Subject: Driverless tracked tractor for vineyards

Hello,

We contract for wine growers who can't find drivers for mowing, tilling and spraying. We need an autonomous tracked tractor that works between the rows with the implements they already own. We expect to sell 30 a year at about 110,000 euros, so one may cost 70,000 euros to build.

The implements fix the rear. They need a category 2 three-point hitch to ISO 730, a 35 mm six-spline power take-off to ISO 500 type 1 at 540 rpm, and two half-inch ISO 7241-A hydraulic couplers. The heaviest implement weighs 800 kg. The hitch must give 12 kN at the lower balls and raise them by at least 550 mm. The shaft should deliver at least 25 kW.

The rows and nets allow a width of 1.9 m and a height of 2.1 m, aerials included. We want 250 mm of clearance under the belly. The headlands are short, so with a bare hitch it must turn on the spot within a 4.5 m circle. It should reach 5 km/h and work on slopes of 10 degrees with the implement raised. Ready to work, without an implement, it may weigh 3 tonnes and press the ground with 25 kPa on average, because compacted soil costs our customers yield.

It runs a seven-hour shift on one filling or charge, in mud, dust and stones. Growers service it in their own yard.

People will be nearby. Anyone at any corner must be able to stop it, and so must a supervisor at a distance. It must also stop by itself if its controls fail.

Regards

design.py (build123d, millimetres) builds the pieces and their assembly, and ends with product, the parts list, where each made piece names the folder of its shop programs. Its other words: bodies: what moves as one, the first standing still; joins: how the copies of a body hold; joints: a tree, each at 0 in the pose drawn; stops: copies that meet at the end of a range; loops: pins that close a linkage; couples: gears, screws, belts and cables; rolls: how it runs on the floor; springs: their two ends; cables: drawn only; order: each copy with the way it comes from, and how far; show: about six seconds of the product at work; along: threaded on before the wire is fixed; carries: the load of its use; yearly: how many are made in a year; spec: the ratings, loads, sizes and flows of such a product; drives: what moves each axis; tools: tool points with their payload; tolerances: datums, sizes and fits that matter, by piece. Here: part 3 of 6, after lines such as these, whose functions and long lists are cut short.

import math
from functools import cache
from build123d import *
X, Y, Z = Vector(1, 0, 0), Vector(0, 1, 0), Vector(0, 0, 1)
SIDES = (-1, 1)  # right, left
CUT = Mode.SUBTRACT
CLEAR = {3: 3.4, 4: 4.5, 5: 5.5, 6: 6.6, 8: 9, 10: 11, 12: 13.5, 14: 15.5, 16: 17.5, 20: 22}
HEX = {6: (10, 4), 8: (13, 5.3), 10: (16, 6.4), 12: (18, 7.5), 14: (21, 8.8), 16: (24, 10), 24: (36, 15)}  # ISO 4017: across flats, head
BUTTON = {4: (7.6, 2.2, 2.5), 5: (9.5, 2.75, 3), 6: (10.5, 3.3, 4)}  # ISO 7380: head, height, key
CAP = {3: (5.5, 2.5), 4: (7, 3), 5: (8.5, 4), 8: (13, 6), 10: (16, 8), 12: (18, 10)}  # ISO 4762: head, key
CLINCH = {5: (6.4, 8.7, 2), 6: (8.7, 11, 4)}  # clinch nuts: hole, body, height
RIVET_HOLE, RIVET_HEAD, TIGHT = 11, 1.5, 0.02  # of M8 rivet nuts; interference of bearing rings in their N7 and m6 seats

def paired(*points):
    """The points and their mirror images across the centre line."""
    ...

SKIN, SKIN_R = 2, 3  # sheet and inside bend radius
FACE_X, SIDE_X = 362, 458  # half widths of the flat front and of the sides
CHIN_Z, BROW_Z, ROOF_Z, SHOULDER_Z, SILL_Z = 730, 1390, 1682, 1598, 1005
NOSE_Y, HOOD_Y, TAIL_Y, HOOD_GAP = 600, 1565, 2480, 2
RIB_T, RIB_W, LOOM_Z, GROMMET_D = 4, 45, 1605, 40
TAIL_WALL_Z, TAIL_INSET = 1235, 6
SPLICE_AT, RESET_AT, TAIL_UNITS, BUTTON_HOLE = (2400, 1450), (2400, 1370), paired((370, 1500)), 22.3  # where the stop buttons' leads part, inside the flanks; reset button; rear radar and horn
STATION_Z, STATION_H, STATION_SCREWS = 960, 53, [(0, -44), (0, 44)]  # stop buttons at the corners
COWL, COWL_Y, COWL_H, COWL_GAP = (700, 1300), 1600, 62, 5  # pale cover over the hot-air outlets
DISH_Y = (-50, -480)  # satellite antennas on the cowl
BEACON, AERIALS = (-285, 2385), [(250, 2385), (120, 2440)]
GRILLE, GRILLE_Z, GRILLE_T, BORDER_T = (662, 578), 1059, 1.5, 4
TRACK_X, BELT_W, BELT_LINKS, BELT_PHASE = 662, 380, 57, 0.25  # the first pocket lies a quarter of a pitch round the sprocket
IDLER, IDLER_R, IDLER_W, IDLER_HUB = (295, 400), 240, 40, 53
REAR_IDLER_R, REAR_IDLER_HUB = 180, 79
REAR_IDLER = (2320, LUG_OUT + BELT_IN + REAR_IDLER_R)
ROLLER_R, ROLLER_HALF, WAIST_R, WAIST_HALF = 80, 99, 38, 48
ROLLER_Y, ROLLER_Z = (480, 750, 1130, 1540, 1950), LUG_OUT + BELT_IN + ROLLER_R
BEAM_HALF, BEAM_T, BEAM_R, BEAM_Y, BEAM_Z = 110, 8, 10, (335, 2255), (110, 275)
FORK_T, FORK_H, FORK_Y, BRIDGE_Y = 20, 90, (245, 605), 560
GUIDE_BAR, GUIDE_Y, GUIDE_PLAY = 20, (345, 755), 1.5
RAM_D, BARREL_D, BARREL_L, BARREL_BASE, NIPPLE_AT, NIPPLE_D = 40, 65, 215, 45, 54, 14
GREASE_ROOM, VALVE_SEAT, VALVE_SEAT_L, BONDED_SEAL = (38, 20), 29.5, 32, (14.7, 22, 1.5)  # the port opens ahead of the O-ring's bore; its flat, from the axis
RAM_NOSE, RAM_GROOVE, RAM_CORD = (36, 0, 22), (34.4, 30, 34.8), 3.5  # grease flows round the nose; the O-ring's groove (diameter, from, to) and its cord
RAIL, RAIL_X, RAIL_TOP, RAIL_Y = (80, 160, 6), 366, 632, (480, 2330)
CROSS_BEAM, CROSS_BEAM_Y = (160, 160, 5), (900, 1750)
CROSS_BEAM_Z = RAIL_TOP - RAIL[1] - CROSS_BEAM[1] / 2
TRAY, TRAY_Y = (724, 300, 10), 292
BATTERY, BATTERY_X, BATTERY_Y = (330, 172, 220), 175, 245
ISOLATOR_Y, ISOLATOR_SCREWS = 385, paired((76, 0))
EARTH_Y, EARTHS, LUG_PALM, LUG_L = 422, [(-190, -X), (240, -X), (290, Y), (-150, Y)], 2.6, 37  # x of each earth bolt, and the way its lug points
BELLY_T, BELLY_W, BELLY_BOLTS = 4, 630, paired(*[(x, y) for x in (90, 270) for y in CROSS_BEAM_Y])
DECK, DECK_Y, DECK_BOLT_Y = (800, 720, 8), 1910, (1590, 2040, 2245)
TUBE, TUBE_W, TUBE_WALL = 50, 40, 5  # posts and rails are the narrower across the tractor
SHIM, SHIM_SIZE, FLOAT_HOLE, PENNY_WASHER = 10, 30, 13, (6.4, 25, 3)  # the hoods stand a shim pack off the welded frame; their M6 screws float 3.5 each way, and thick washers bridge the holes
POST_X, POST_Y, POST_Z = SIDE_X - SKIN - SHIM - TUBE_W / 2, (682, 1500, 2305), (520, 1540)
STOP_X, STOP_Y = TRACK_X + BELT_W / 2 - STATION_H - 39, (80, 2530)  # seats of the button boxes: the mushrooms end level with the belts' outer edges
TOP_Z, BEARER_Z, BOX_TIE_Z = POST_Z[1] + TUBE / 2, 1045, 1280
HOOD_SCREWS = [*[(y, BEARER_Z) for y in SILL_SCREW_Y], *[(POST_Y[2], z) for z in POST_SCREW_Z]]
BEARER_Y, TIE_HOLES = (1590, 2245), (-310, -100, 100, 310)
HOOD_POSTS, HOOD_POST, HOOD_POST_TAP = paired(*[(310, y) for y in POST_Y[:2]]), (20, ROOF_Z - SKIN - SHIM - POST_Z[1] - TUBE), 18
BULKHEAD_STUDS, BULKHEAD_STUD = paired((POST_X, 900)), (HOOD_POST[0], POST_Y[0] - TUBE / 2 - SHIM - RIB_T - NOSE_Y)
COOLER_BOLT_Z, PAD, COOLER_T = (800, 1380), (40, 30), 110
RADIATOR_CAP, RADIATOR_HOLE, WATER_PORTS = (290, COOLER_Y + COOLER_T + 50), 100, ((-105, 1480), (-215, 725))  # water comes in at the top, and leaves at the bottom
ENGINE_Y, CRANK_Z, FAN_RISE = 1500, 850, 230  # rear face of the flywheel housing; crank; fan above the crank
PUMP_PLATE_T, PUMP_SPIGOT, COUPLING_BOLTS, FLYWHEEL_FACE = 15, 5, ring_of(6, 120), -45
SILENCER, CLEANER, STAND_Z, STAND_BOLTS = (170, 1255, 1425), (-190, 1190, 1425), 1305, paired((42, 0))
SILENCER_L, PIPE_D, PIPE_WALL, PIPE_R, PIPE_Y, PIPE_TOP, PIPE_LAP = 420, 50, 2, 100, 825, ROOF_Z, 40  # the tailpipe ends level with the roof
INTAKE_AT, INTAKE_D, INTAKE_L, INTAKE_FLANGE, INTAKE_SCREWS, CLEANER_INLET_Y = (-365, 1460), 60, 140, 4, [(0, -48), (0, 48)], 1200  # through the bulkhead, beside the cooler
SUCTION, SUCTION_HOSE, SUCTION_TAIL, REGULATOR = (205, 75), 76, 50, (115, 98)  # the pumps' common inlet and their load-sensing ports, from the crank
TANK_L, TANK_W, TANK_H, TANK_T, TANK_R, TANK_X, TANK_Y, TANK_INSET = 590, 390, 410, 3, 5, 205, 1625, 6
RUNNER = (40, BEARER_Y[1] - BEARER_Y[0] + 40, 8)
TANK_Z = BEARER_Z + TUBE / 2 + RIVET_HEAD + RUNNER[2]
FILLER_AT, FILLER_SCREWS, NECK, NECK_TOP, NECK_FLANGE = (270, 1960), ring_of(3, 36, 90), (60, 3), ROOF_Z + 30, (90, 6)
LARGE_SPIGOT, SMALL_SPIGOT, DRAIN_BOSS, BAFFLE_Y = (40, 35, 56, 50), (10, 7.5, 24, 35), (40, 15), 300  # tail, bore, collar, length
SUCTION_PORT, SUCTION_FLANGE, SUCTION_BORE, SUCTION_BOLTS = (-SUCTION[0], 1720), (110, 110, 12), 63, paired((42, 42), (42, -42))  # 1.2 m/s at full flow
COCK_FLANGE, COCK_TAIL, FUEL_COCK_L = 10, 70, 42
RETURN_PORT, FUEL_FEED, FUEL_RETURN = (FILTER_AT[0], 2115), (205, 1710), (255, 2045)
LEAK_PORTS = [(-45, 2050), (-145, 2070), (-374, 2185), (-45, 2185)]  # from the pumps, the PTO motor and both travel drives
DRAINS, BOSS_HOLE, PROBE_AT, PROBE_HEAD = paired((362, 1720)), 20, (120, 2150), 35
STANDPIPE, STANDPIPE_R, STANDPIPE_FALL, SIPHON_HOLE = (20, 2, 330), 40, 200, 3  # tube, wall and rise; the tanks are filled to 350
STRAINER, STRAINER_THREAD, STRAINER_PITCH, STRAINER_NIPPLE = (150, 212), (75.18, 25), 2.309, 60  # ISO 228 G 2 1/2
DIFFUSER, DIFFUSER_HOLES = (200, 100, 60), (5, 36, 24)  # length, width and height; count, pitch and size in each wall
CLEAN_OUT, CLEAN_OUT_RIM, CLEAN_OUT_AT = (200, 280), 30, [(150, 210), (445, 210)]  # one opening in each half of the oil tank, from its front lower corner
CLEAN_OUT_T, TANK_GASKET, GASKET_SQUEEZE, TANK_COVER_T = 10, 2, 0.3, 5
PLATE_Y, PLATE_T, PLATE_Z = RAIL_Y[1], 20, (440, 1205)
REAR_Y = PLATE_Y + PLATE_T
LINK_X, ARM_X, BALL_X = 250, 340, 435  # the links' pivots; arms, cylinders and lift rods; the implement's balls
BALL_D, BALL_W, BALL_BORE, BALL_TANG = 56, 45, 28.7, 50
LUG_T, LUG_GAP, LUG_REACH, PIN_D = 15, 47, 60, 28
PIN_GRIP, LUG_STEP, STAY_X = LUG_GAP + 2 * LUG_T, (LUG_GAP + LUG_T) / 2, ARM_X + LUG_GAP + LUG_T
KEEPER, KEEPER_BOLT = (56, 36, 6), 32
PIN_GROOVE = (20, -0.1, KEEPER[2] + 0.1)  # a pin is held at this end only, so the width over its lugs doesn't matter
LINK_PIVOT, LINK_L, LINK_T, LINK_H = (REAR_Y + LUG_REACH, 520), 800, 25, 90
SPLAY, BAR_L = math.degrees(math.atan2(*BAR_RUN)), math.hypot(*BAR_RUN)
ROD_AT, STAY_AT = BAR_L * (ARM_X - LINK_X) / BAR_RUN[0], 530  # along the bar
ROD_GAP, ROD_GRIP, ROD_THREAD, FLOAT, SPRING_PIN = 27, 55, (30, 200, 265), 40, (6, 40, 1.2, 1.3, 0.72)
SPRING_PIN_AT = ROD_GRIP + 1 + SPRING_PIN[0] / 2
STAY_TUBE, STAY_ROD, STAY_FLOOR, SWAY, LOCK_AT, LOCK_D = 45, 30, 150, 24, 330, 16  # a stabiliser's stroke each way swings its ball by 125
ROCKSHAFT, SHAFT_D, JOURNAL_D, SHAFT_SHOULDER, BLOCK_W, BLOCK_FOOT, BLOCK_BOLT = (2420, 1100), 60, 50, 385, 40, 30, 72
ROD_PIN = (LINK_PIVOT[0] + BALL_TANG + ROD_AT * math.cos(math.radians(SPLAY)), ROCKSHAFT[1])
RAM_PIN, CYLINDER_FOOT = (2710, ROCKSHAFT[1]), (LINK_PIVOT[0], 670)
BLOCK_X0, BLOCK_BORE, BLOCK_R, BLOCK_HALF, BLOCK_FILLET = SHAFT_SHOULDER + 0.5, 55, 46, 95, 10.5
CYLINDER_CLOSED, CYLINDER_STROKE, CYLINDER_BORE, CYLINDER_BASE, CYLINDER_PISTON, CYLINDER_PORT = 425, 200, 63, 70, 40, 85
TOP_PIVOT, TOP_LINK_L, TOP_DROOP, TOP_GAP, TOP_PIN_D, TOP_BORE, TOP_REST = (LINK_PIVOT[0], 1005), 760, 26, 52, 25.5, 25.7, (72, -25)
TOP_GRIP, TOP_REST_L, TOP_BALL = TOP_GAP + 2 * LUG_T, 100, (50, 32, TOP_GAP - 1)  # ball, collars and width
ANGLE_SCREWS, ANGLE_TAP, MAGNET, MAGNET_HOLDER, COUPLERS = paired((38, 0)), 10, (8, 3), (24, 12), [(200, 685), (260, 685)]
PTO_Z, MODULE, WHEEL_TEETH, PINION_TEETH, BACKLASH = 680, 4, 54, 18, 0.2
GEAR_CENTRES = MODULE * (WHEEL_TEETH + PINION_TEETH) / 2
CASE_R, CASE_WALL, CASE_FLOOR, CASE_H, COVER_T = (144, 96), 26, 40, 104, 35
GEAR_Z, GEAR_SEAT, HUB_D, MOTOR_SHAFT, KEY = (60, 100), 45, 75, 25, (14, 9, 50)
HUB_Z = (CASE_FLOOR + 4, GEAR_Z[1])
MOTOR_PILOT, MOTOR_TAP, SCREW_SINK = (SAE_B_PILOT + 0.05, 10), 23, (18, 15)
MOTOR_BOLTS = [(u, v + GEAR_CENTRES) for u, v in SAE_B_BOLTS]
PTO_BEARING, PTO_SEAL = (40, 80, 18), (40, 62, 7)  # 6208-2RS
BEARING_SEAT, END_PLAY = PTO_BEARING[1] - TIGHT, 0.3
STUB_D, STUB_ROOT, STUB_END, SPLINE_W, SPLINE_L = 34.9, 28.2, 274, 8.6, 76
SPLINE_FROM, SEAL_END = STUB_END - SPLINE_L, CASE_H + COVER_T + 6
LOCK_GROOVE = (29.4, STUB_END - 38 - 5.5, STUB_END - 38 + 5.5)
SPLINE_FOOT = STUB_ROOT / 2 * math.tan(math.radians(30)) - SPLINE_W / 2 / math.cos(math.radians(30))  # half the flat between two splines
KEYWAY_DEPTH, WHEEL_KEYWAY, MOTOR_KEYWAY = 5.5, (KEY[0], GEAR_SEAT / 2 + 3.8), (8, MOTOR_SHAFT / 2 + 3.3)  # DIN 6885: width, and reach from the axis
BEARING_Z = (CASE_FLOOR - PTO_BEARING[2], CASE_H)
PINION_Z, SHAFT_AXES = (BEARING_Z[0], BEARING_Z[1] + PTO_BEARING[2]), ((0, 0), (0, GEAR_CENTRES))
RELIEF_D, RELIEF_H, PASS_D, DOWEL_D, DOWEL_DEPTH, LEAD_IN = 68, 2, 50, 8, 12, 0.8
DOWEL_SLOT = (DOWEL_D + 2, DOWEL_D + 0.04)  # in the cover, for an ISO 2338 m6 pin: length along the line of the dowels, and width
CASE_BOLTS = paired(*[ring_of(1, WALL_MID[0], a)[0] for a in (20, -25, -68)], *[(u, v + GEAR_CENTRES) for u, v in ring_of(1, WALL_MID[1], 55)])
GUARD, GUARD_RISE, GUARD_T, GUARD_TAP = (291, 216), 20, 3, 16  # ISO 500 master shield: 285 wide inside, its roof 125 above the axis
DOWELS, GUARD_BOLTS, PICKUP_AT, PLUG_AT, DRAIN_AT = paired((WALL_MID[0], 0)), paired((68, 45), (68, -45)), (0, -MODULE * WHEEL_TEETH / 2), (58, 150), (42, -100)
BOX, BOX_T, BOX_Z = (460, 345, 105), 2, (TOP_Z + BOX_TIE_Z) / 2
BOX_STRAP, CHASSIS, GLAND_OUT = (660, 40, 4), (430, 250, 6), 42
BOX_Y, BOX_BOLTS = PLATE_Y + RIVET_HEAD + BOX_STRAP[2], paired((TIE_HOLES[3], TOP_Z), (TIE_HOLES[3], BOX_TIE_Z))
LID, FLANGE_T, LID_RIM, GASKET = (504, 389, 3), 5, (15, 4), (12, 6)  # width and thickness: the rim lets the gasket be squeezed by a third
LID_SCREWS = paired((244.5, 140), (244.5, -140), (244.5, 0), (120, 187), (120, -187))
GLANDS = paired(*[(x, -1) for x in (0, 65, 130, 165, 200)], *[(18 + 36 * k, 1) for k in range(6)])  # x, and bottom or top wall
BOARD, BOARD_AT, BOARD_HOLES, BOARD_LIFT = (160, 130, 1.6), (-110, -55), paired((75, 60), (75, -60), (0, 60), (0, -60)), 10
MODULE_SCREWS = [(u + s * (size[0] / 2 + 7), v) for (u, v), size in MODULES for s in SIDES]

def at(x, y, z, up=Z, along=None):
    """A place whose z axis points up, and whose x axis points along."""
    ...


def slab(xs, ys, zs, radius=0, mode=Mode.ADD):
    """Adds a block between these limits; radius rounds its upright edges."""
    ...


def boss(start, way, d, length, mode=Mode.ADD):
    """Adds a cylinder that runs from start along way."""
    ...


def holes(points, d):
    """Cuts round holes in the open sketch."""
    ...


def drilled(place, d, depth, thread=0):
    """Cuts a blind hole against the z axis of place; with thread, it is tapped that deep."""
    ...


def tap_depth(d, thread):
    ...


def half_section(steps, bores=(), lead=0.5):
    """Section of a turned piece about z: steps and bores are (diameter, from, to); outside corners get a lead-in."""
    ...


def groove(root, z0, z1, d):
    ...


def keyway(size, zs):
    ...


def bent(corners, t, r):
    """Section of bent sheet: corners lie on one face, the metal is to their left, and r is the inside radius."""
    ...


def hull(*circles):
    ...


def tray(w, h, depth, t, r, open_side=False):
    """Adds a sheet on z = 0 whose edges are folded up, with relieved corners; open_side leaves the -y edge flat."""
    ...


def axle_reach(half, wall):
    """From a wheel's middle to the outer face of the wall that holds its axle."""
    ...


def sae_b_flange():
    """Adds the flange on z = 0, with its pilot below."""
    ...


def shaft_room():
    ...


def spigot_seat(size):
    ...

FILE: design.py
def make_diffuser():
    """A hood over the return port, along x from the tank's side: the oil leaves its walls and its open end at 0.4 m/s."""
    (length, width, height), (count, pitch, d) = DIFFUSER, DIFFUSER_HOLES
    with BuildPart() as hood:
        extrude(Plane.YZ * bent([(width / 2, 0), (width / 2, height), (-width / 2, height), (-width / 2, 0)], TANK_T, TANK_R), length, dir=X)
        with BuildSketch(Plane.XZ), Locations((length / 2, 24)), GridLocations(pitch, 1, count, 1):
            Circle(d / 2)
        extrude(amount=width, both=True, mode=CUT)
    return hood.part


def make_strainer_nipple():
    """Lifts the suction off the floor."""
    return make_ring(SUCTION_BORE + 2, STRAINER_THREAD[0], STRAINER_NIPPLE, 1)


def make_suction_strainer():
    (d, length), (thread, depth) = STRAINER, STRAINER_THREAD
    with BuildPart() as strainer:
        revolve(half_section([(thread + 20, 0, depth), (d, depth, length)], [(thread, 0, depth + 5), (d - 4, depth + 5, length - 3)], 0), Axis.Z)
        with Locations((0, 0, (depth + length) / 2)), PolarLocations(d / 2, 24):
            Box(10, 12, length - depth - 24, mode=CUT)
    return strainer.part


def make_tank_lid():
    """As on the fuel tank; the oil tank takes it turned over."""
    with BuildPart() as lid:
        with BuildSketch():
            with Locations((0, TANK_L / 2)):
                RectangleRounded(TANK_W, TANK_L + 8, 3)
            for (x, y), d in ((FILLER_AT, NECK[0] - 2 * NECK[1]), (PROBE_AT, BOSS_HOLE + 0.5)):
                holes([(x - TANK_X, y - TANK_Y)], d)
        extrude(amount=TANK_T / 2, both=True)
    return lid.part


def make_tank_runner():
    with BuildPart() as runner:
        with BuildSketch():
            RectangleRounded(*RUNNER[:2], 6)
            holes([(0, s * (BEARER_Y[1] - BEARER_Y[0]) / 2) for s in SIDES], CLEAR[8])
        extrude(amount=RUNNER[2])
    return runner.part


def spigot_waist(size):
    """The hose's clamp bites here, behind the bead."""
    return size[0], 6 - size[3], -10


def spigot(size):
    """Welded into the tank's bottom."""
    tail, bore, collar, length = size
    with BuildPart() as piece:
        revolve(half_section([(spigot_seat(size), 0, TANK_T), (collar, -10, 0), (tail + 1.2, -length, 0)], lead=0.4), Axis.Z)
        groove(*spigot_waist(size), tail + 1.2)
        Hole(bore / 2)
    return piece.part


def make_large_spigot():
    return spigot(LARGE_SPIGOT)


def make_small_spigot():
    return spigot(SMALL_SPIGOT)


def make_drain_boss():
    """Also takes the fuel cock and the level probes."""
    with BuildPart() as ring:
        with BuildSketch():
            Circle(DRAIN_BOSS[0] / 2)
            Circle(8, mode=CUT)
        extrude(amount=DRAIN_BOSS[1])
    return ring.part


def make_standpipe():
    """Turns down and ends under the level, so that nothing splashes; the hole in its crest keeps a broken line from siphoning the tank."""
    d, wall, rise = STANDPIPE
    with BuildPart() as pipe:
        with BuildLine(Plane.XZ):
            Line((0, 0), (0, rise))
            CenterArc((STANDPIPE_R, rise), STANDPIPE_R, 180, -180)
            Line((2 * STANDPIPE_R, rise), (2 * STANDPIPE_R, rise - STANDPIPE_FALL))
        with BuildSketch():
            Circle(d / 2)
            Circle(d / 2 - wall, mode=CUT)
        sweep()
        boss((STANDPIPE_R, 0, rise + STANDPIPE_R), Y, SIPHON_HOLE, d, CUT)
    return pipe.part


def square_flange(t, bolt):
    with BuildSketch(mode=Mode.PRIVATE) as outline:
        RectangleRounded(*SUCTION_FLANGE[:2], 12)
        Circle(SUCTION_BORE / 2, mode=CUT)
        holes(SUCTION_BOLTS, bolt)
    extrude(outline.sketch, t)


def make_suction_flange():
    with BuildPart() as flange:
        square_flange(SUCTION_FLANGE[2], 8)
    return flange.part

def make_suction_cock():
    """An angle valve under the tank; z points down, and -y rearward to the pumps."""
    drop = TANK_Z - SUCTION_FLANGE[2] - CRANK_Z - SUCTION[1]
    with BuildPart() as cock:
        square_flange(COCK_FLANGE, CLEAR[8])
        boss((0, 0, COCK_FLANGE), Z, 86, drop + 44 - COCK_FLANGE)
        boss((0, 0, drop), -Y, SUCTION_HOSE, COCK_TAIL)
        boss((0, 0, 50), -X, 20, 60)  # spindle and lever
        slab((-64, -60), (-11, 11), (39, 170))
        boss((0, 0, 0), Z, SUCTION_BORE, drop + SUCTION_BORE / 2 + 2, CUT)
        boss((0, 0, drop), -Y, SUCTION_BORE - 1, COCK_TAIL, CUT)
    return cock.part


def make_fuel_cock():
    with BuildPart() as cock:
        add(make_screw_in(16, 14, 22, FUEL_COCK_L))
        boss((0, 0, 6), Z, 21, 18)
        slab((8, 18), (-3, 3), (9, 38))  # lever
        Hole(4)
    return cock.part


def make_level_probe():
    with BuildPart() as probe:
        add(make_screw_in(16, 14, 27, PROBE_HEAD))
        boss((0, 0, 6), Z, 26, 16)
        boss((0, 0, 0), -Z, 12, TANK_H - 10)
    return probe.part


def make_filler_neck():
    with BuildPart() as neck:
        with BuildSketch():
            Circle(NECK[0] / 2)
            Circle(NECK[0] / 2 - NECK[1], mode=CUT)
        extrude(amount=NECK_TOP - TANK_Z - TANK_H - TANK_T)
    return neck.part


def make_filler_flange():
    with BuildPart() as flange:
        with BuildSketch():
            Circle(NECK_FLANGE[0] / 2)
            Circle(25, mode=CUT)
            holes(FILLER_SCREWS, 5)
        extrude(amount=NECK_FLANGE[1])
    return flange.part


def make_filler():
    with BuildPart() as filler:
        revolve(half_section([(84, 0, 4), (48, -60, 30), (58, 22, 52)], [(42, -60, 22)], 1), Axis.Z)
        with Locations(*FILLER_SCREWS):
            Hole(CLEAR[5] / 2)
    return filler.part


# ---- Hitch


def link_way(s):
    return Y.rotate(Axis.Z, -s * SPLAY)


def link_side(s):
    return link_way(s).cross(Z) * s


def on_link(s, out, along):
    """A point beside the bar of a lower link."""
    return Vector(s * LINK_X, *LINK_PIVOT) + Y * BALL_TANG + link_way(s) * along + link_side(s) * out


def stay_foot(s):
    return Vector(s * STAY_X, *LINK_PIVOT)


def stay_eye(s):
    return on_link(s, LINK_T / 2 + LUG_REACH, STAY_AT)


def stay_way(s):
    return (stay_eye(s) - stay_foot(s)).normalized()


def pin_holes(points, d):
    """Each with the tapped hole for its keeper ahead of it."""
    holes(points, d + 0.3)
    holes([(u - KEEPER_BOLT, v) for u, v in points], 8)


def make_hitch_lug():
    with BuildPart() as lug:
        with BuildSketch(Plane.YZ):
            add(hull((0, 0, 34), (-LUG_REACH - 20, 0, 52)))
            split(bisect_by=Plane.YZ.offset(-LUG_REACH))
            pin_holes([(0, 0)], PIN_D)
        extrude(amount=LUG_T / 2, both=True)
    return lug.part


def make_hitch_cheek():
    """Holds the pins of the stabiliser and of the cylinder, and stiffens the rear plate up to the rockshaft."""
    foot = CYLINDER_FOOT[1] - LINK_PIVOT[1]
    with BuildPart() as cheek:
        with BuildSketch(Plane.YZ):
            add(hull((0, 0, 34), (0, foot, 34), (-LUG_REACH - 20, 0, 52)))
            split(bisect_by=Plane.YZ.offset(-LUG_REACH))
            Polygon((-LUG_REACH, 0), (-15, 0), (-15, 330), (-45, 500), (-LUG_REACH, 500), align=None)
            pin_holes([(0, 0), (0, foot)], PIN_D)
        extrude(amount=LUG_T / 2, both=True)
    return cheek.part


def make_lower_link():
    """A straight flat bar along z, mitred to its two ball ends."""
    half, lean = LINK_T / 2, LINK_T / 2 * math.tan(math.radians(SPLAY))
    with BuildPart() as link:
        with BuildSketch(Plane.XZ):
            Polygon((-half, -lean), (half, lean), (half, BAR_L + lean), (-half, BAR_L - lean), align=None)
        extrude(amount=LINK_H / 2, both=True)
        with Locations(at(0, 0, ROD_AT, up=X)):
            Hole(PIN_D / 2)
    return link.part


def pin(d, grip):
    """A pin along -z, with the groove for its keeper above z = 0."""
    with BuildPart() as shank:
        revolve(half_section([(d, -grip - 3, KEEPER[2] + 7)], lead=1), Axis.Z)
        groove(*PIN_GROOVE, d)
    return shank.part


def make_hitch_pin():
    return pin(PIN_D - 0.1, PIN_GRIP)


def make_top_link_pin():
    return pin(TOP_PIN_D, TOP_GRIP)


def make_keeper():
    length, width, t = KEEPER
    with BuildPart() as keeper:
        with BuildSketch():
            with Locations((-KEEPER_BOLT / 2, 0)):
                RectangleRounded(length, width, 5)
            SlotCenterPoint((length / 2, 0), (0, 0), PIN_GROOVE[0] + 0.3, mode=CUT)
            holes([(-KEEPER_BOLT, 0)], CLEAR[8])
        extrude(amount=t)
    return keeper.part


def rod_pin_blank():
    with BuildPart() as shank:
        revolve(half_section([(PIN_D - 0.1, -SPRING_PIN_AT - 10, 0), (PIN_D + 10, 0, 8)], lead=1), Axis.Z)
    return shank.part


def make_rod_pin():
    with BuildPart() as shank:
        add(rod_pin_blank())
        with Locations(at(0, 0, -SPRING_PIN_AT, up=X)):
            Hole(SPRING_PIN[0] / 2)
    return shank.part


def make_rockshaft():
    end = SHAFT_SHOULDER + BLOCK_W
    with BuildPart() as shaft:
        revolve(half_section([(SHAFT_D, -SHAFT_SHOULDER, SHAFT_SHOULDER), (JOURNAL_D - 0.08, -end, end)], lead=1), Axis.Z)
        drilled(at(0, 0, end), *MAGNET_HOLDER)
    return shaft.part


def magnet_holder_blank():
    with BuildPart() as holder:
        revolve(half_section([(MAGNET_HOLDER[0] - 0.1, -MAGNET_HOLDER[1], 0)]), Axis.Z)
    return holder.part


def make_magnet_holder():
    """Brass keeps the magnet 8 mm and more from the steel of the shaft."""
    with BuildPart() as holder:
        add(magnet_holder_blank())
        drilled(at(0, 0, 0), MAGNET[0] + 0.1, MAGNET[1])
    return holder.part


def make_lift_arm():
    """Two of these, side by side, take the eyes of the cylinder and of the lift rod between them."""
    with BuildPart() as arm:
        with BuildSketch(Plane.YZ):
            add(hull((0, 0, 54), (ROD_PIN[0] - ROCKSHAFT[0], 0, 34)))
            Circle(SHAFT_D / 2 + 0.2, mode=CUT)
            pin_holes([(y - ROCKSHAFT[0], 0) for y, _ in (ROD_PIN, RAM_PIN)], PIN_D)
        extrude(amount=LUG_T / 2, both=True)
    return arm.part


def bearing_block_outline():
    base = REAR_Y - ROCKSHAFT[0]
    with BuildSketch(mode=Mode.PRIVATE) as outline:
        with Locations((0, base)):
            Rectangle(2 * BLOCK_HALF, BLOCK_FOOT, align=(Align.CENTER, Align.MIN))
            Rectangle(2 * BLOCK_R, -base, align=(Align.CENTER, Align.MIN))
        Circle(BLOCK_R)
        fillet([v for v in outline.vertices() if abs(v.Y - base - BLOCK_FOOT) < 0.01 and abs(v.X) < BLOCK_HALF - 1], BLOCK_FILLET)
    return outline.sketch


def make_bearing_block():
    with BuildPart() as block:
        extrude(bearing_block_outline(), BLOCK_W)
        with Locations((0, 0, BLOCK_W)):
            CounterSinkHole(BLOCK_BORE / 2, BLOCK_BORE / 2 + LEAD_IN, counter_sink_angle=90)
        for s in SIDES:
            boss((s * BLOCK_BOLT, REAR_Y - ROCKSHAFT[0], BLOCK_W / 2), Y, CLEAR[16], BLOCK_FOOT, CUT)
        for u, v in ANGLE_SCREWS:
            drilled(at(u, v, BLOCK_W), 4, tap_depth(4, ANGLE_TAP), ANGLE_TAP)
    return block.part


def make_angle_sensor():
    with BuildPart() as sensor:
        with BuildSketch():
            SlotOverall(90, 34)
            holes(ANGLE_SCREWS, CLEAR[4])
        extrude(amount=4)
        boss((0, 0, 4), Z, 34, 14)
        boss((0, 0, 11), -Y, 12, 34)
    return sensor.part


def eye(way):
    """Adds an eye about y, with a neck that leaves it towards way."""
    width = LUG_GAP - 1
    boss((0, -width / 2, 0), Y, 60, width)
    boss((0, 0, 0), X * way, 30, 52)
    boss((0, -width / 2, 0), Y, PIN_D + 0.1, width, CUT)


def make_cylinder_barrel():
    """Single-acting: an implement comes down by its weight, and is free to ride up."""
    front = CYLINDER_CLOSED - 62
    with BuildPart() as barrel:
        boss((50, 0, 0), X, 75, front - 50)
        boss((CYLINDER_PORT, 0, 0), Y, 25, 50)
        boss((front - 35, 0, 0), Y, 16, 46)  # breather
        boss((CYLINDER_BASE, 0, 0), X, CYLINDER_BORE, CYLINDER_STROKE + CYLINDER_PISTON, CUT)
        boss((CYLINDER_BASE, 0, 0), X, 35.1, front, CUT)
        eye(1)
    return barrel.part


def make_cylinder_rod():
    """Built about its eye, and pointing along x like the barrel."""
    piston = CYLINDER_BASE - CYLINDER_CLOSED
    with BuildPart() as rod:
        boss((piston, 0, 0), X, CYLINDER_BORE - 0.1, CYLINDER_PISTON)
        boss((piston, 0, 0), X, 35, -piston - 45)
        eye(-1)
    return rod.part


def turnbuckle(x0, x1):
    boss((x0, 0, 0), X, 46, x1 - x0)
    with BuildSketch(Plane.YZ.offset(x0 - 16), mode=Mode.PRIVATE) as nut:
        RegularPolygon(26, 6)
    extrude(nut.sketch, 16)
    boss(((x0 + x1) / 2, -45, 0), Y, 12, 90)  # tommy bar


def make_ball():
    with BuildPart() as ball:
        Sphere(BALL_D / 2)
        Box(BALL_D, BALL_D, BALL_W, mode=Mode.INTERSECT)
        Hole(BALL_BORE / 2)
    return ball.part


def ball_eye(place, way, d=BALL_D):
    """Adds the socket of a ball about the z axis of place, with a neck that leaves it towards way."""
    with Locations(place):
        Cylinder(38, 24)
        boss((0, 0, 0), X * way, 24, 60)
        Sphere(d / 2 + 0.05, mode=CUT)


def make_lift_fork():
    """Along x from the pin in the lower link; the slot lets each link float by itself."""
    with BuildPart() as fork:
        with BuildSketch():
            add(hull((0, 0, 30), (FLOAT, 0, 30), (125, 0, 20)))
            with Locations((FLOAT / 2, 0)):
                SlotCenterToCenter(FLOAT, PIN_D + 0.1, mode=CUT)
        extrude(amount=ROD_GRIP / 2, both=True)
        slab((-40, 120), (-40, 40), (-ROD_GAP / 2, ROD_GAP / 2), mode=CUT)
        boss((135, 0, 0), X, ROD_THREAD[0], ROD_THREAD[2] - 135)
    return fork.part


def make_lift_rod():
    """Screwed onto its fork to level the implement."""
    d, start, end = ROD_THREAD
    length = ROD_PIN[1] - LINK_PIVOT[1]
    with BuildPart() as rod:
        boss((start, 0, 0), X, 46, length - 120 - start)
        boss((start, 0, 0), X, d, end + 5 - start, CUT)
        boss((length - 130, 0, 0), X, 26, 90)
        ball_eye(Location((length, 0, 0)), -1)
    return rod.part


def make_stabiliser_tube():
    with BuildPart() as tube:
        boss((58, 0, 0), X, STAY_TUBE, LOCK_AT + 40 - 58)
        boss((STAY_FLOOR, 0, 0), X, STAY_ROD + 0.3, LOCK_AT, CUT)
        with Locations(at(LOCK_AT, 0, 0, up=Y)):
            Hole(LOCK_D / 2 + 0.1)
        ball_eye(Location(), 1)
    return tube.part


def make_stabiliser_rod():
    """With the lock pin out it slides in its tube, and the link swings aside to go over an implement's pin."""
    start, length = STAY_FLOOR + SWAY, (stay_eye(1) - stay_foot(1)).length
    with BuildPart() as rod:
        boss((start, 0, 0), X, STAY_ROD, length - 58 - start)
        with Locations(at(LOCK_AT, 0, 0, up=Y)):
            Hole(LOCK_D / 2 + 0.1)
        ball_eye(Location((length, 0, 0), (90, 0, 0)), -1)
    return rod.part


def make_lock_pin():
    with BuildPart() as lock:
        revolve(half_section([(LOCK_D, -STAY_TUBE - 15, 0), (26, 0, 12)]), Axis.Z)
    return lock.part


def make_top_link():
    with BuildPart() as link:
        boss((40, 0, 0), X, 30, TOP_LINK_L - 80)
        turnbuckle(170, TOP_LINK_L - 130)
        for x, way in ((0, 1), (TOP_LINK_L, -1)):
            ball_eye(Location((x, 0, 0), (90, 0, 0)), way, TOP_BALL[0])
    return link.part


def make_top_link_ball():
    """ISO 730 category 2: its collars fill the gap between the lugs, and the eye swivels between them."""
    d, collar, width = TOP_BALL
    with BuildPart() as ball:
        Sphere(d / 2)
        Cylinder(collar / 2, width)
        Hole(TOP_BORE / 2)
    return ball.part


REST_AT = Vector(TOP_REST).rotate(Axis.Z, -TOP_DROOP)


def make_top_link_lug():
    """Its toe passes under the rest, so that the link is free to swing sideways."""
    along, under = TOP_REST[0], TOP_REST[1] - GUIDE_BAR / 2
    toe = [(0, 0), (-40, under - 40), (along + 12, under - 15), (along + 12, under), (along - 26, under)]
    with BuildPart() as lug:
        with BuildSketch(Plane.YZ):
            add(hull((0, 0, 36), (-LUG_REACH - 20, 0, 60)))
            Polygon(*[Vector(p).rotate(Axis.Z, -TOP_DROOP) for p in toe], align=None)
            split(bisect_by=Plane.YZ.offset(-LUG_REACH))
            pin_holes([(0, 0)], TOP_PIN_D)
        extrude(amount=LUG_T / 2, both=True)
    return lug.part


def make_top_link_rest():
    with BuildPart() as rest:
        with BuildSketch():
            Rectangle(GUIDE_BAR, GUIDE_BAR)
        extrude(amount=TOP_REST_L / 2, both=True)
    return rest.part


def make_ball_end():
    with BuildPart() as end:
        with BuildSketch():
            Circle(42)
            Rectangle(BALL_TANG, 74, align=(Align.MIN, Align.CENTER))
        extrude(amount=14, both=True)
        Sphere(BALL_D / 2 + 0.05, mode=CUT)
    return end.part


def make_coupler():
    with BuildPart() as coupler:
        revolve(half_section([(20, -PLATE_T - 18, 0), (30, 0, 30), (38, 30, 68)], [(12, -PLATE_T - 18, 40), (21, 40, 68)], 1), Axis.Z)
    return coupler.part


# ---- Power take-off: z runs rearward from the rear plate, and y up to the motor

PTO_PLACE = at(0, REAR_Y, PTO_Z, up=Y, along=-X)
PINION_PLACE = PTO_PLACE * Location((0, GEAR_CENTRES, 0))
KEY_PLACES = [at(s * (GEAR_SEAT / 2 - KEYWAY_DEPTH), 0, sum(HUB_Z) / 2, along=X * s) for s in SIDES]


def case_outline(margin=0):
    return hull((0, 0, CASE_R[0] - margin), (0, GEAR_CENTRES, CASE_R[1] - margin))


def make_gear_case():
    """The motor's SAE B pilot and bolts lie in its back, in line with the pinion's bearings."""
    with BuildPart() as case:
        extrude(case_outline(), CASE_H)
        extrude(Plane.XY.offset(CASE_FLOOR) * case_outline(CASE_WALL), CASE_H - CASE_FLOOR, mode=CUT)
        for u, v in CASE_BOLTS:
            boss((u, v, 0), Z, CLEAR[10], CASE_H, CUT)
        for u, v in DOWELS:
            drilled(at(u, v, CASE_H), DOWEL_D, DOWEL_DEPTH)
        add(seat_cutter(CASE_FLOOR, -Z, SHAFT_AXES[1]), mode=CUT)
        boss((0, GEAR_CENTRES, 0), Z, *MOTOR_PILOT, CUT)
        with Locations((0, GEAR_CENTRES, 0)):
            Cone(MOTOR_PILOT[0] / 2 + LEAD_IN, MOTOR_PILOT[0] / 2, LEAD_IN, align=(Align.CENTER, Align.CENTER, Align.MIN), mode=CUT)
        for u, v in MOTOR_BOLTS:
            drilled(at(u, v, 0, up=-Z), 12, tap_depth(12, MOTOR_TAP), MOTOR_TAP)
    return case.part


def seat_cutter(z, way, open_axis, play=0):
    """Both bearing seats, sunk along way from the face at z; the shaft on open_axis passes through."""
    r, depth = BEARING_SEAT / 2, PTO_BEARING[2] + play
    with BuildPart(mode=Mode.PRIVATE) as seats:
        for u, v in SHAFT_AXES:
            with Locations(at(u, v, z, up=way)):
                Cone(r + LEAD_IN, r, LEAD_IN, align=(Align.CENTER, Align.CENTER, Align.MIN))
            boss((u, v, z), way, 2 * r, depth)
            boss((u, v, z), way, RELIEF_D, depth + RELIEF_H)
        boss((*open_axis, z), way, PASS_D, CASE_FLOOR)
    return seats.part


def make_gear_cover():
    """One dowel locates it in a reamed hole; the other clocks it in a slot."""
    with BuildPart() as cover:
        extrude(case_outline(), COVER_T)
        add(seat_cutter(0, Z, SHAFT_AXES[0], END_PLAY), mode=CUT)
        boss((0, 0, COVER_T), -Z, PTO_SEAL[1], PTO_SEAL[2] + 1, CUT)
        for (u, v), d in (*((p, CLEAR[10]) for p in CASE_BOLTS), (PICKUP_AT, 12), (PLUG_AT, 16), (DRAIN_AT, 16)):
            boss((u, v, 0), Z, d, COVER_T, CUT)
        for u, v in CASE_BOLTS:
            boss((u, v, COVER_T), -Z, *SCREW_SINK, CUT)
        drilled(at(*DOWELS[0], 0, up=-Z), DOWEL_D, DOWEL_DEPTH)
        with BuildSketch(), Locations(DOWELS[1]):
            SlotOverall(*DOWEL_SLOT)
        extrude(amount=DOWEL_DEPTH, mode=CUT)
        for u, v in GUARD_BOLTS:
            drilled(at(u, v, COVER_T), 8, tap_depth(8, GUARD_TAP), GUARD_TAP)
    return cover.part


def gear_outline(teeth):
    """Involute teeth of 20 degrees, the first on the x axis."""
    pitch = MODULE * teeth / 2
    base, tip, root = pitch * math.cos(math.radians(20)), pitch + MODULE, pitch - 1.25 * MODULE
    involute = lambda r: math.sqrt((r / base) ** 2 - 1) - math.acos(base / r)
    half = lambda r: (math.pi * MODULE / 2 - BACKLASH) / (2 * pitch) + involute(pitch) - involute(max(r, base))
    radii = [max(base, root) + (tip - max(base, root)) * k / 5 for k in range(6)]
    on = lambda r, angle: Vector(r * math.cos(angle), r * math.sin(angle))
    edges = []
    for k in range(teeth):
        mid, step = math.tau * k / teeth, math.tau / teeth
        for s in SIDES:
            edges.append(Edge.make_spline([on(r, mid + s * half(r)) for r in radii]))
            if root < base:
                edges.append(Edge.make_line(on(root, mid + s * half(root)), on(base, mid + s * half(root))))
        edges.append(Edge.make_three_point_arc(on(tip, mid - half(tip)), on(tip, mid), on(tip, mid + half(tip))))
        edges.append(Edge.make_three_point_arc(on(root, mid + half(root)), on(root, mid + step / 2), on(root, mid + step - half(root))))
    outline = Face(Wire(edges))
    return outline.fillet_2d(0.45 * MODULE, [v for v in outline.vertices() if Vector(v).length < root + 0.01]) if root < base else outline


def cut_teeth(teeth):
    with BuildSketch(Plane.XY.offset(GEAR_Z[0]), mode=Mode.PRIVATE) as gaps:
        Circle(MODULE * (teeth + 4) / 2)
        add(gear_outline(teeth), mode=CUT)
    extrude(gaps.sketch, GEAR_Z[1] - GEAR_Z[0], mode=CUT)


def gear_wheel_blank(stock=0):
    with BuildPart() as blank:
        revolve(half_section([(MODULE * (WHEEL_TEETH + 2), *GEAR_Z), (HUB_D, *HUB_Z)], [(GEAR_SEAT - 2 * stock, *HUB_Z)]), Axis.Z)
    return blank.part


def make_gear_wheel():
    with BuildPart() as wheel:
        add(gear_wheel_blank())
        cut_teeth(WHEEL_TEETH)
        for s in SIDES:
            keyway((WHEEL_KEYWAY[0], s * WHEEL_KEYWAY[1]), HUB_Z)
    return wheel.part


def pinion_blank(stock=0):
    with BuildPart() as blank:
        revolve(half_section([(PTO_BEARING[0] + TIGHT + 2 * stock, *PINION_Z), (50, CASE_FLOOR, CASE_H), (MODULE * (PINION_TEETH + 2), *GEAR_Z)], [(MOTOR_SHAFT, *PINION_Z)]), Axis.Z)
    return blank.part


def make_pinion():
    """Cut on a hollow shaft, which takes the motor's keyed end."""
    with BuildPart() as pinion:
        add(pinion_blank())
        cut_teeth(PINION_TEETH)
        keyway(MOTOR_KEYWAY, PINION_Z)
    return pinion.part


def stub_shaft_blank(stock=0):
    steps = [(PTO_BEARING[0] + TIGHT + 2 * stock, BEARING_Z[0], SEAL_END), (GEAR_SEAT - 0.02 + 2 * stock, *HUB_Z), (52, GEAR_Z[1], CASE_H), (STUB_D, SEAL_END, STUB_END)]
    with BuildPart() as blank:
        revolve(half_section(steps, lead=1), Axis.Z)
        groove(*LOCK_GROOVE, STUB_D)
    return blank.part


def make_stub_shaft():
    with BuildPart() as gap:
        with BuildSketch(Plane.YZ.offset(STUB_ROOT / 2)):
            SlotCenterPoint((0, STUB_END), (0, SPLINE_FROM), 2 * SPLINE_FOOT)
        extrude(amount=6, taper=-30)
    with BuildPart() as shaft:
        add(stub_shaft_blank())
        with PolarLocations(0, 6):
            add(gap.part, mode=CUT)
        with Locations(*KEY_PLACES):
            add(make_key(), mode=CUT)
    return shaft.part


def make_key():
    with BuildPart() as key:
        with BuildSketch(Plane.YZ):
            SlotOverall(KEY[2], KEY[0], rotation=90)
        extrude(amount=KEY[1])
    return key.part


def make_gear_spacer():
    with BuildPart() as spacer:
        boss((0, 0, CASE_FLOOR), Z, 52, HUB_Z[0] - CASE_FLOOR)
        boss((0, 0, CASE_FLOOR), Z, PTO_BEARING[0] + 0.3, HUB_Z[0] - CASE_FLOOR, CUT)
    return spacer.part


def make_pto_motor():
    with BuildPart() as motor:
        sae_b_flange()
        revolve(half_section([(112, 16, 70), (140, 70, 175)], lead=4), Axis.Z)
        slab((-65, 65), (-60, 60), (175, 220), 14)
        for s in SIDES:
            boss((-65, s * 30, 197), -X, 30, 18)
        boss((65, 0, 197), X, 20, 14)  # leak oil
        shaft_room()
    return motor.part


def make_pto_guard():
    with BuildPart() as guard:
        tray(*GUARD, STUB_END - CASE_H - COVER_T + 10, GUARD_T, 4, open_side=True)
        with BuildSketch(), Locations((0, -GUARD_RISE)):
            Circle(38)
            with Locations(*GUARD_BOLTS):
                Circle(CLEAR[8] / 2)
        extrude(amount=GUARD_T, mode=CUT)
    return guard.part


def make_screw_in(d, length, head, height):
    """A plug, nipple or pickup: thread below z = 0, hexagon and a round tail above."""
    with BuildPart() as piece:
        boss((0, 0, 0), -Z, d, length)
        with BuildSketch():
            RegularPolygon(head / 2, 6, major_radius=False)
        extrude(amount=6)
        boss((0, 0, 0), Z, 0.7 * d, height)
    return piece.part


# ---- Electrics

BOX_PLACE = at(0, BOX_Y, BOX_Z, up=Y, along=-X)


def make_electronics_box():
    """Back, top and bottom in one U; ends and flange are welded on all round, and only the glands pass its walls."""
    w, h, depth = BOX
    with BuildPart() as box:
        extrude(Plane.YZ * bent([(-h / 2, depth), (-h / 2, 0), (h / 2, 0), (h / 2, depth)], BOX_T, BOX_T), w / 2, both=True)
        for x, s in GLANDS:
            boss((x, s * h / 2, GLAND_OUT), Y * -s, 20.5, BOX_T, CUT)
    return box.part


def make_box_end():
    with BuildPart() as end:
        with BuildSketch(Plane.YZ) as outline:
            with Locations((0, BOX_T)):
                Rectangle(BOX[1] - 2 * BOX_T, BOX[2] - BOX_T, align=(Align.CENTER, Align.MIN))
            fillet(outline.vertices().group_by(Axis.Y)[0], BOX_T)
        extrude(amount=BOX_T / 2, both=True)
    return end.part


def make_box_strap():
    with BuildPart() as strap:
        with BuildSketch():
            RectangleRounded(*BOX_STRAP[:2], 8)
            holes(paired((TIE_HOLES[3], 0)), CLEAR[8])
        extrude(amount=BOX_STRAP[2])
    return strap.part


def make_box_chassis():
    """Welded to the inside of the back, so that no screw goes through the box."""
    with BuildPart() as chassis:
        with BuildSketch():
            RectangleRounded(*CHASSIS[:2], 8)
            holes(MODULE_SCREWS, 4)
            holes([(BOARD_AT[0] + u, BOARD_AT[1] + v) for u, v in BOARD_HOLES], 3)
        extrude(amount=CHASSIS[2])
    return chassis.part


def lid_frame(margin, width, t, screw=0):
    """A flat frame that begins margin inside the lid's edge; without a width it is a whole plate."""
    w, h = LID[0] - 2 * margin, LID[1] - 2 * margin
    with BuildPart() as frame:
        with BuildSketch():
            RectangleRounded(w, h, 10)
            if width:
                RectangleRounded(w - 2 * width, h - 2 * width, 6, mode=CUT)
            if screw:
                holes(LID_SCREWS, screw)
        extrude(amount=t)
    return frame.part


def make_box_flange():
    return lid_frame(0, LID_RIM[0] + GASKET[0] + 6, FLANGE_T, 5)


def make_box_lid():
    return lid_frame(0, 0, LID[2], CLEAR[5])


def make_lid_rim():
    return lid_frame(0, *LID_RIM, CLEAR[5])


def make_lid_gasket():
    return lid_frame(LID_RIM[0] + 3, *GASKET)


def make_control_board():
    with BuildPart() as board:
        with BuildSketch():
            Rectangle(*BOARD[:2])
            holes(BOARD_HOLES, 3.2)
        extrude(amount=BOARD[2])
    return board.part


def make_module(size, fins=0):
    """A cased unit with a screw ear at each side and a row of terminals."""
    w, h, depth = size
    with BuildPart() as unit:
        slab((-w / 2 - 13, w / 2 + 13), (-10, 10), (0, 3), 4)
        slab((-w / 2, w / 2), (-h / 2, h / 2), (0, depth), 4)
        slab((-w / 2 + 6, w / 2 - 6), (-h / 2 - 6, -h / 2), (10, 26))
        if fins:
            with Locations((0, 0, depth)), GridLocations(w / (fins + 1), 1, fins, 1):
                Box(w / fins / 2, h, 24, mode=CUT)
        with Locations(*paired((w / 2 + 7, 0))):
            Hole(CLEAR[4] / 2)
    return unit.part


def make_battery():
    w, d, h = BATTERY
    with BuildPart() as battery:
        slab((-w / 2, w / 2), (-d / 2 + 5, d / 2 - 5), (0, h), 5)
        slab((-w / 2, w / 2), (-d / 2, d / 2), (0, 16), 4)  # hold-down ledge
        slab((-w / 2, w / 2), (-d / 2 + 2, d / 2 - 2), (h - 28, h), 5)  # lid
        with Locations((0, 0, 16)), GridLocations(28, d, 5, 2):
            Box(14, 9, 10, mode=CUT)
        for x in (-125, 125):
            boss((x, -55, h), Z, 18, 18)  # posts
    return battery.part


def make_terminal():
    with BuildPart() as terminal:
        slab((-20, 20), (-18, 30), (0, 26), 10)
        boss((0, 0, 0), Z, 18, 18, CUT)
    return terminal.part


def make_earth_lug():
    with BuildPart() as lug:
        with BuildSketch(), Locations((6, 0)):
            SlotOverall(30.5, 18.5)
        extrude(amount=LUG_PALM)
        boss((LUG_L - 20, 0, 6.2), X, 12.4, 20)
        Hole(4.2)
    return lug.part


def make_grommet():
    with BuildPart() as grommet:
        revolve(half_section([(GROMMET_D + 8, -2.2, 0), (GROMMET_D, 0, RIB_T), (GROMMET_D + 3, RIB_T, RIB_T + 2.2)], [(GROMMET_D - 8, -2.2, RIB_T + 2.2)]), Axis.Z)
    return grommet.part


def make_isolator():
    with BuildPart() as isolator:
        slab((-86, 86), (-15, 15), (0, 6), 8)
        slab((-65, 65), (-32, 32), (0, 55), 8)
        boss((0, 0, 55), Z, 44, 12)
        slab((-30, 30), (-6, 6), (67, 85), 4)
        with Locations(*ISOLATOR_SCREWS):
            Hole(CLEAR[5] / 2)
    return isolator.part


def make_roof_unit(d, height, round_off):
    """An antenna or lamp on a hollow M16 stud."""
    with BuildPart() as unit:
        boss((0, 0, 0), Z, d, height)
        fillet(unit.edges().group_by(Axis.Z)[-1], round_off)
        boss((0, 0, 0), Z, max(d + 6, 34), 14)
        boss((0, 0, 0), -Z, 16, 16)
    return unit.part


def make_stop_button():
    with BuildPart() as button:
        revolve(half_section([(22, -40, 0), (29.5, 0, 11), (20, 11, 20), (40, 20, 39)], lead=2), Axis.Z)
    return button.part


def make_reset_button():
    with BuildPart() as button:
        revolve(half_section([(22, -40, 0), (29.5, 0, 11), (22, 11, 15)], lead=1), Axis.Z)
    return button.part


def make_button_box():
    with BuildPart() as box:
        slab((-10, 10), (-51, 51), (0, 3), 4)
        slab((-34, 34), (-34, 34), (0, STATION_H), 6)
        boss((0, 0, STATION_H), -Z, 22, 42, CUT)
        with Locations(*STATION_SCREWS):
            Hole(CLEAR[5] / 2)
    return box.part


def make_tail_unit(d, depth):
    """A horn or radar on a hollow M22 stud."""
    with BuildPart() as unit:
        revolve(half_section([(22, -16, 0), (40, 0, 8), (d, 8, depth)], lead=2), Axis.Z)
    return unit.part


def make_roof_plug():
    with BuildPart() as plug:
        revolve(half_section([(RADIATOR_HOLE + 12, 0, 3), (RADIATOR_HOLE, -SKIN, 0), (RADIATOR_HOLE + 3, -SKIN - 3, -SKIN)], [(RADIATOR_HOLE - 8, -SKIN - 3, 0)]), Axis.Z)
    return plug.part


def make_gland():
    with BuildPart() as gland:
        revolve(half_section([(20, -10, 0), (26, 0, 7), (23, 7, 27)], [(14, -10, 27)], 1), Axis.Z)
    return gland.part


# ---- Standard parts


def make_bolt(d, length):
    flats, height = HEX[d]
    with BuildPart() as bolt:
        with BuildSketch():
            RegularPolygon(flats / 2, 6, major_radius=False)
        extrude(amount=height)
        boss((0, 0, 0), -Z, d, length)
    return bolt.part


def hex_socket(top, key, depth):
    with BuildSketch(Plane.XY.offset(top), mode=Mode.PRIVATE) as socket:
        RegularPolygon(key / 2, 6, major_radius=False)
    extrude(socket.sketch, -depth, mode=CUT)


def make_button_screw(d, length):
    head, height, key = BUTTON[d]
    with BuildPart() as screw:
        with BuildSketch(Plane.XZ):
            with BuildLine():
                Polyline((0.35 * head, 0.85 * height), (0.3 * head, height), (0, height), (0, -length), (d / 2, -length), (d / 2, 0), (head / 2, 0), (head / 2, 0.15 * height))
                RadiusArc((head / 2, 0.15 * height), (0.35 * head, 0.85 * height), -head / 2)
            make_face()
        revolve(axis=Axis.Z)
        hex_socket(height, key, 0.6 * height)
    return screw.part


def make_cap_screw(d, length):
    head, key = CAP[d]
    with BuildPart() as screw:
        revolve(half_section([(d, -length, 0), (head, 0, d)], lead=d / 15), Axis.Z)
        hex_socket(d, key, 0.55 * d)
    return screw.part


def make_nut(d, flats, height):
    with BuildPart() as nut:
        with BuildSketch():
            RegularPolygon(flats / 2, 6, major_radius=False)
            Circle(d / 2, mode=CUT)
        extrude(amount=height)
    return nut.part

def make_lock_nut(d, flats, hexagon, height):
    with BuildPart() as nut:
        add(make_nut(d, flats, hexagon))
        revolve(half_section([(0.94 * flats, hexagon, height)], [(d, hexagon, height)], 0), Axis.Z)
    return nut.part


def make_rivet_nut():
    with BuildPart() as nut:
        revolve(half_section([(16, 0, RIVET_HEAD), (RIVET_HOLE, -19, 0)], [(9, -11, RIVET_HEAD), (8, -19, -11)], 0.2), Axis.Z)
    return nut.part


def make_standoff(d, flats, height, stud):
    with BuildPart() as standoff:
        with BuildSketch():
            RegularPolygon(flats / 2, 6, major_radius=False)
        extrude(amount=height)
        boss((0, 0, 0), -Z, d, stud)
        boss((0, 0, height), -Z, d, min(3 * d, height - 2), CUT)
    return standoff.part


def make_clinch_nut(d):
    hole, body, height = CLINCH[d]
    with BuildPart() as nut:
        revolve(half_section([(hole, -0.9, 0), (body, 0, height)], [(d, -0.9, height)], 0), Axis.Z)
    return nut.part


def make_ring(bore, outside, width, lead=0.3):
    with BuildPart() as ring:
        revolve(half_section([(outside, 0, width)], [(bore, 0, width)] * bool(bore), lead), Axis.Z)
    return ring.part


def make_spring_pin():
    d, length, wall, taper, slot = SPRING_PIN
    with BuildPart() as pin:
        with Locations((0, 0, -length / 2)):
            Cylinder(d / 2, length)
            chamfer(pin.edges().filter_by(GeomType.CIRCLE), taper, wall / 2)
            Cylinder(d / 2 - wall, length, mode=CUT)
        with Locations((0, -d / 2, -length / 2)):
            Box(slot, d, length, mode=CUT)
    return pin.part


def make_bearing_ring(size, outer):
    bore, outside, width = size
    shoulder, race, row = bore + 0.33 * (outside - bore), bore + 0.78 * (outside - bore), (0.25 * width, 0.75 * width)
    room = [(shoulder + 0.06, 0, width), (race + 0.06, row[0] - 0.03, row[1] + 0.03)]
    with BuildPart() as ring:
        revolve(half_section([(outside, 0, width)], room, 0) if outer else half_section([(shoulder, 0, width), (race, *row)], [(bore, 0, width)], 0), Axis.Z)
        chamfer([e for e in ring.edges().filter_by(GeomType.CIRCLE) if abs(2 * e.radius - (outside if outer else bore)) < 0.01], 0.8)
    return ring.part


def make_lip_seal(size):
    bore, outside, width = size
    with BuildPart() as seal:
        revolve(half_section([(outside, 0, width)], [(bore, 0, width)]), Axis.Z)
        revolve(half_section([(outside - 5, 2.5, width)], [(bore + 6, 0, width)], 0), Axis.Z, mode=CUT)
    return seal.part


def make_o_ring():
    """On the floor of its groove; the barrel squeezes it by a fifth."""
    with BuildPart() as ring:
        Torus((RAM_GROOVE[0] + RAM_CORD) / 2, RAM_CORD / 2)
    return ring.part


# ---- Places

FLIP = Rotation(180, 0, 0)
WHEELS = [(s * TRACK_X, y, ROLLER_Z, ROLLER_HALF, BEAM_T) for s in SIDES for y in ROLLER_Y]  # middle, half length, and the wall that holds the axle
WHEELS += [(s * TRACK_X, *place, half, FORK_T) for place, half in ((IDLER, IDLER_HUB), (REAR_IDLER, REAR_IDLER_HUB)) for s in SIDES]
ROLLERS = 2 * len(ROLLER_Y)
TIES = [(POST_Y[0], TOP_Z, -Z), (POST_Y[1], TOP_Z, -Z), (POST_Y[2], TOP_Z, Y), (POST_Y[2], BOX_TIE_Z, Y), *[(y, BEARER_Z, Z) for y in BEARER_Y]]
FILLERS = [at(x, y, NECK_TOP + NECK_FLANGE[1]) for x, y in paired(FILLER_AT)]
BELLY_Z, TAIL_FACE = CROSS_BEAM_Z - CROSS_BEAM[1] / 2, TAIL_Y - TAIL_INSET
RIVET_NUTS = [
    *[at(x, y, BELLY_Z, up=-Z) for x, y in BELLY_BOLTS], *[at(s * POST_X, POST_Y[0] - TUBE / 2, z, up=-Y) for s in SIDES for z in COOLER_BOLT_Z],
    *[at(x, y, BEARER_Z + TUBE / 2) for x in TIE_HOLES for y in BEARER_Y], *[at(x, PLATE_Y, z, up=Y) for x, z in BOX_BOLTS],
]
TRAY_TOP, DECK_TOP, COWL_TOP, FACE_Z = RAIL_TOP + TRAY[2], RAIL_TOP + DECK[2], ROOF_Z + COWL_GAP + COWL_H, GRILLE_T + BORDER_T
TERMINALS = [(s * BATTERY_X + e * 125, BATTERY_Y - 55, TRAY_TOP + BATTERY[2]) for s in SIDES for e in SIDES]
PUMP_PLACE = at(0, ENGINE_Y + PUMP_PLATE_T, CRANK_Z, up=Y, along=-X)
COUPLING_PLACE = at(0, ENGINE_Y + FLYWHEEL_FACE, CRANK_Z, up=Y, along=-X)
MESH = Rotation(0, 0, 180 / PINION_TEETH)
MOTOR_PLACE = PINION_PLACE * FLIP
PIN_JOINTS = [(LINK_X, LINK_PIVOT, -1), (STAY_X, LINK_PIVOT, 1), (ARM_X, CYLINDER_FOOT, 1), (ARM_X, RAM_PIN, -1), (ARM_X, ROD_PIN, -1)]  # x, place, and 1 if the keeper lies outside
LINK_ENDS = [(LINK_X, *LINK_PIVOT), (BALL_X, LINK_PIVOT[0] + LINK_L, LINK_PIVOT[1])]
RAM_WAY = Vector(0, RAM_PIN[0] - CYLINDER_FOOT[0], RAM_PIN[1] - CYLINDER_FOOT[1]).normalized()
TOP_WAY = Y.rotate(Axis.X, -TOP_DROOP)
ROOF_UNITS = [*[(0, COWL_Y - y, COWL_TOP) for y in DISH_Y], *[(*p, ROOF_Z) for p in (BEACON, *AERIALS)]]
RESET_PLACE = at(SIDE_X, *RESET_AT, up=X)
STATIONS = [at(s * STOP_X, y, STATION_Z, up=X * s) for s in SIDES for y in STOP_Y]
TAIL_PLACES = [at(x, TAIL_FACE, z, up=Y) for x, z in TAIL_UNITS]
TANK_TOP, SMALL_PORTS = TANK_Z + TANK_H + TANK_T, [*LEAK_PORTS, FUEL_RETURN]
BOSSES = [*[at(*p, TANK_Z, up=-Z) for p in (*DRAINS, FUEL_FEED)], *[at(*p, TANK_TOP) for p in paired(PROBE_AT)]]
ON_BOSS, COCK_PLACE = Location((0, 0, DRAIN_BOSS[1])), at(*SUCTION_PORT, TANK_Z - SUCTION_FLANGE[2], up=-Z)
LID_PLACE = BOX_PLACE * Location((0, 0, BOX[2] + FLANGE_T + LID_RIM[1]))
OIL_SIDE_X = -TANK_X - TANK_W / 2 + TANK_INSET
CLEAN_OUTS = [at(OIL_SIDE_X - TANK_T / 2, TANK_Y + u, TANK_Z + v, up=-X) for u, v in CLEAN_OUT_AT]
COVER_SEAT = CLEAN_OUT_T + TANK_GASKET - GASKET_SQUEEZE
FLAP_PLACE, INTAKE_PLACE = at(SILENCER[0], PIPE_Y, PIPE_TOP, along=-Y), at(INTAKE_AT[0], NOSE_Y, INTAKE_AT[1], up=-Y)
TOP_ENDS = [Vector(0, *TOP_PIVOT) + TOP_WAY * length for length in (0, TOP_LINK_L)]
HOOD_SEATS = [  # where a hood is screwed to the frame, and its sheet there; x is the way that the shims go in
    *[(at(s * SIDE_X, y, z, up=X * s, along=Z if z == BEARER_Z else Y), SKIN) for s in SIDES for y, z in HOOD_SCREWS],
    *[(at(x, NOSE_Y, z, up=-Y, along=X * -math.copysign(1, x)), RIB_T) for x, z in BULKHEAD_STUDS],
    *[(at(x, y, ROOF_Z, along=X * math.copysign(1, x)), SKIN) for x, y in HOOD_POSTS],
]
HOOD_HEADS = [place * Location((0, 0, PENNY_WASHER[2])) for place, _ in HOOD_SEATS]


def on(place, points, z):
    return [place * Location((u, v, z)) for u, v in points]


def copies(piece, places):
    return [place * piece for place in places]


def track(s, x, y=0, z=0):
    return s * (TRACK_X + x), y, z


def wheel_ends(depth, way=1):
    """Both ends of each wheel, depth inside its face; z points out of the wheel."""
    return [at(x + e * (half - depth), y, z, up=X * (e * way)) for x, y, z, half, _ in WHEELS for e in SIDES]


def axle_ends(out, only=0):
    """Both ends of each axle, or only the outer (1) or inner (-1) one."""
    return [at(x + e * (axle_reach(half, wall) + out), y, z, up=X * e) for x, y, z, half, wall in WHEELS for e in SIDES if e * x * only >= 0]


def valve_seat(s, out=0):
    return at(*track(s, VALVE_SEAT + out, BRIDGE_Y + FORK_T + NIPPLE_AT, IDLER[1]), up=X * s)
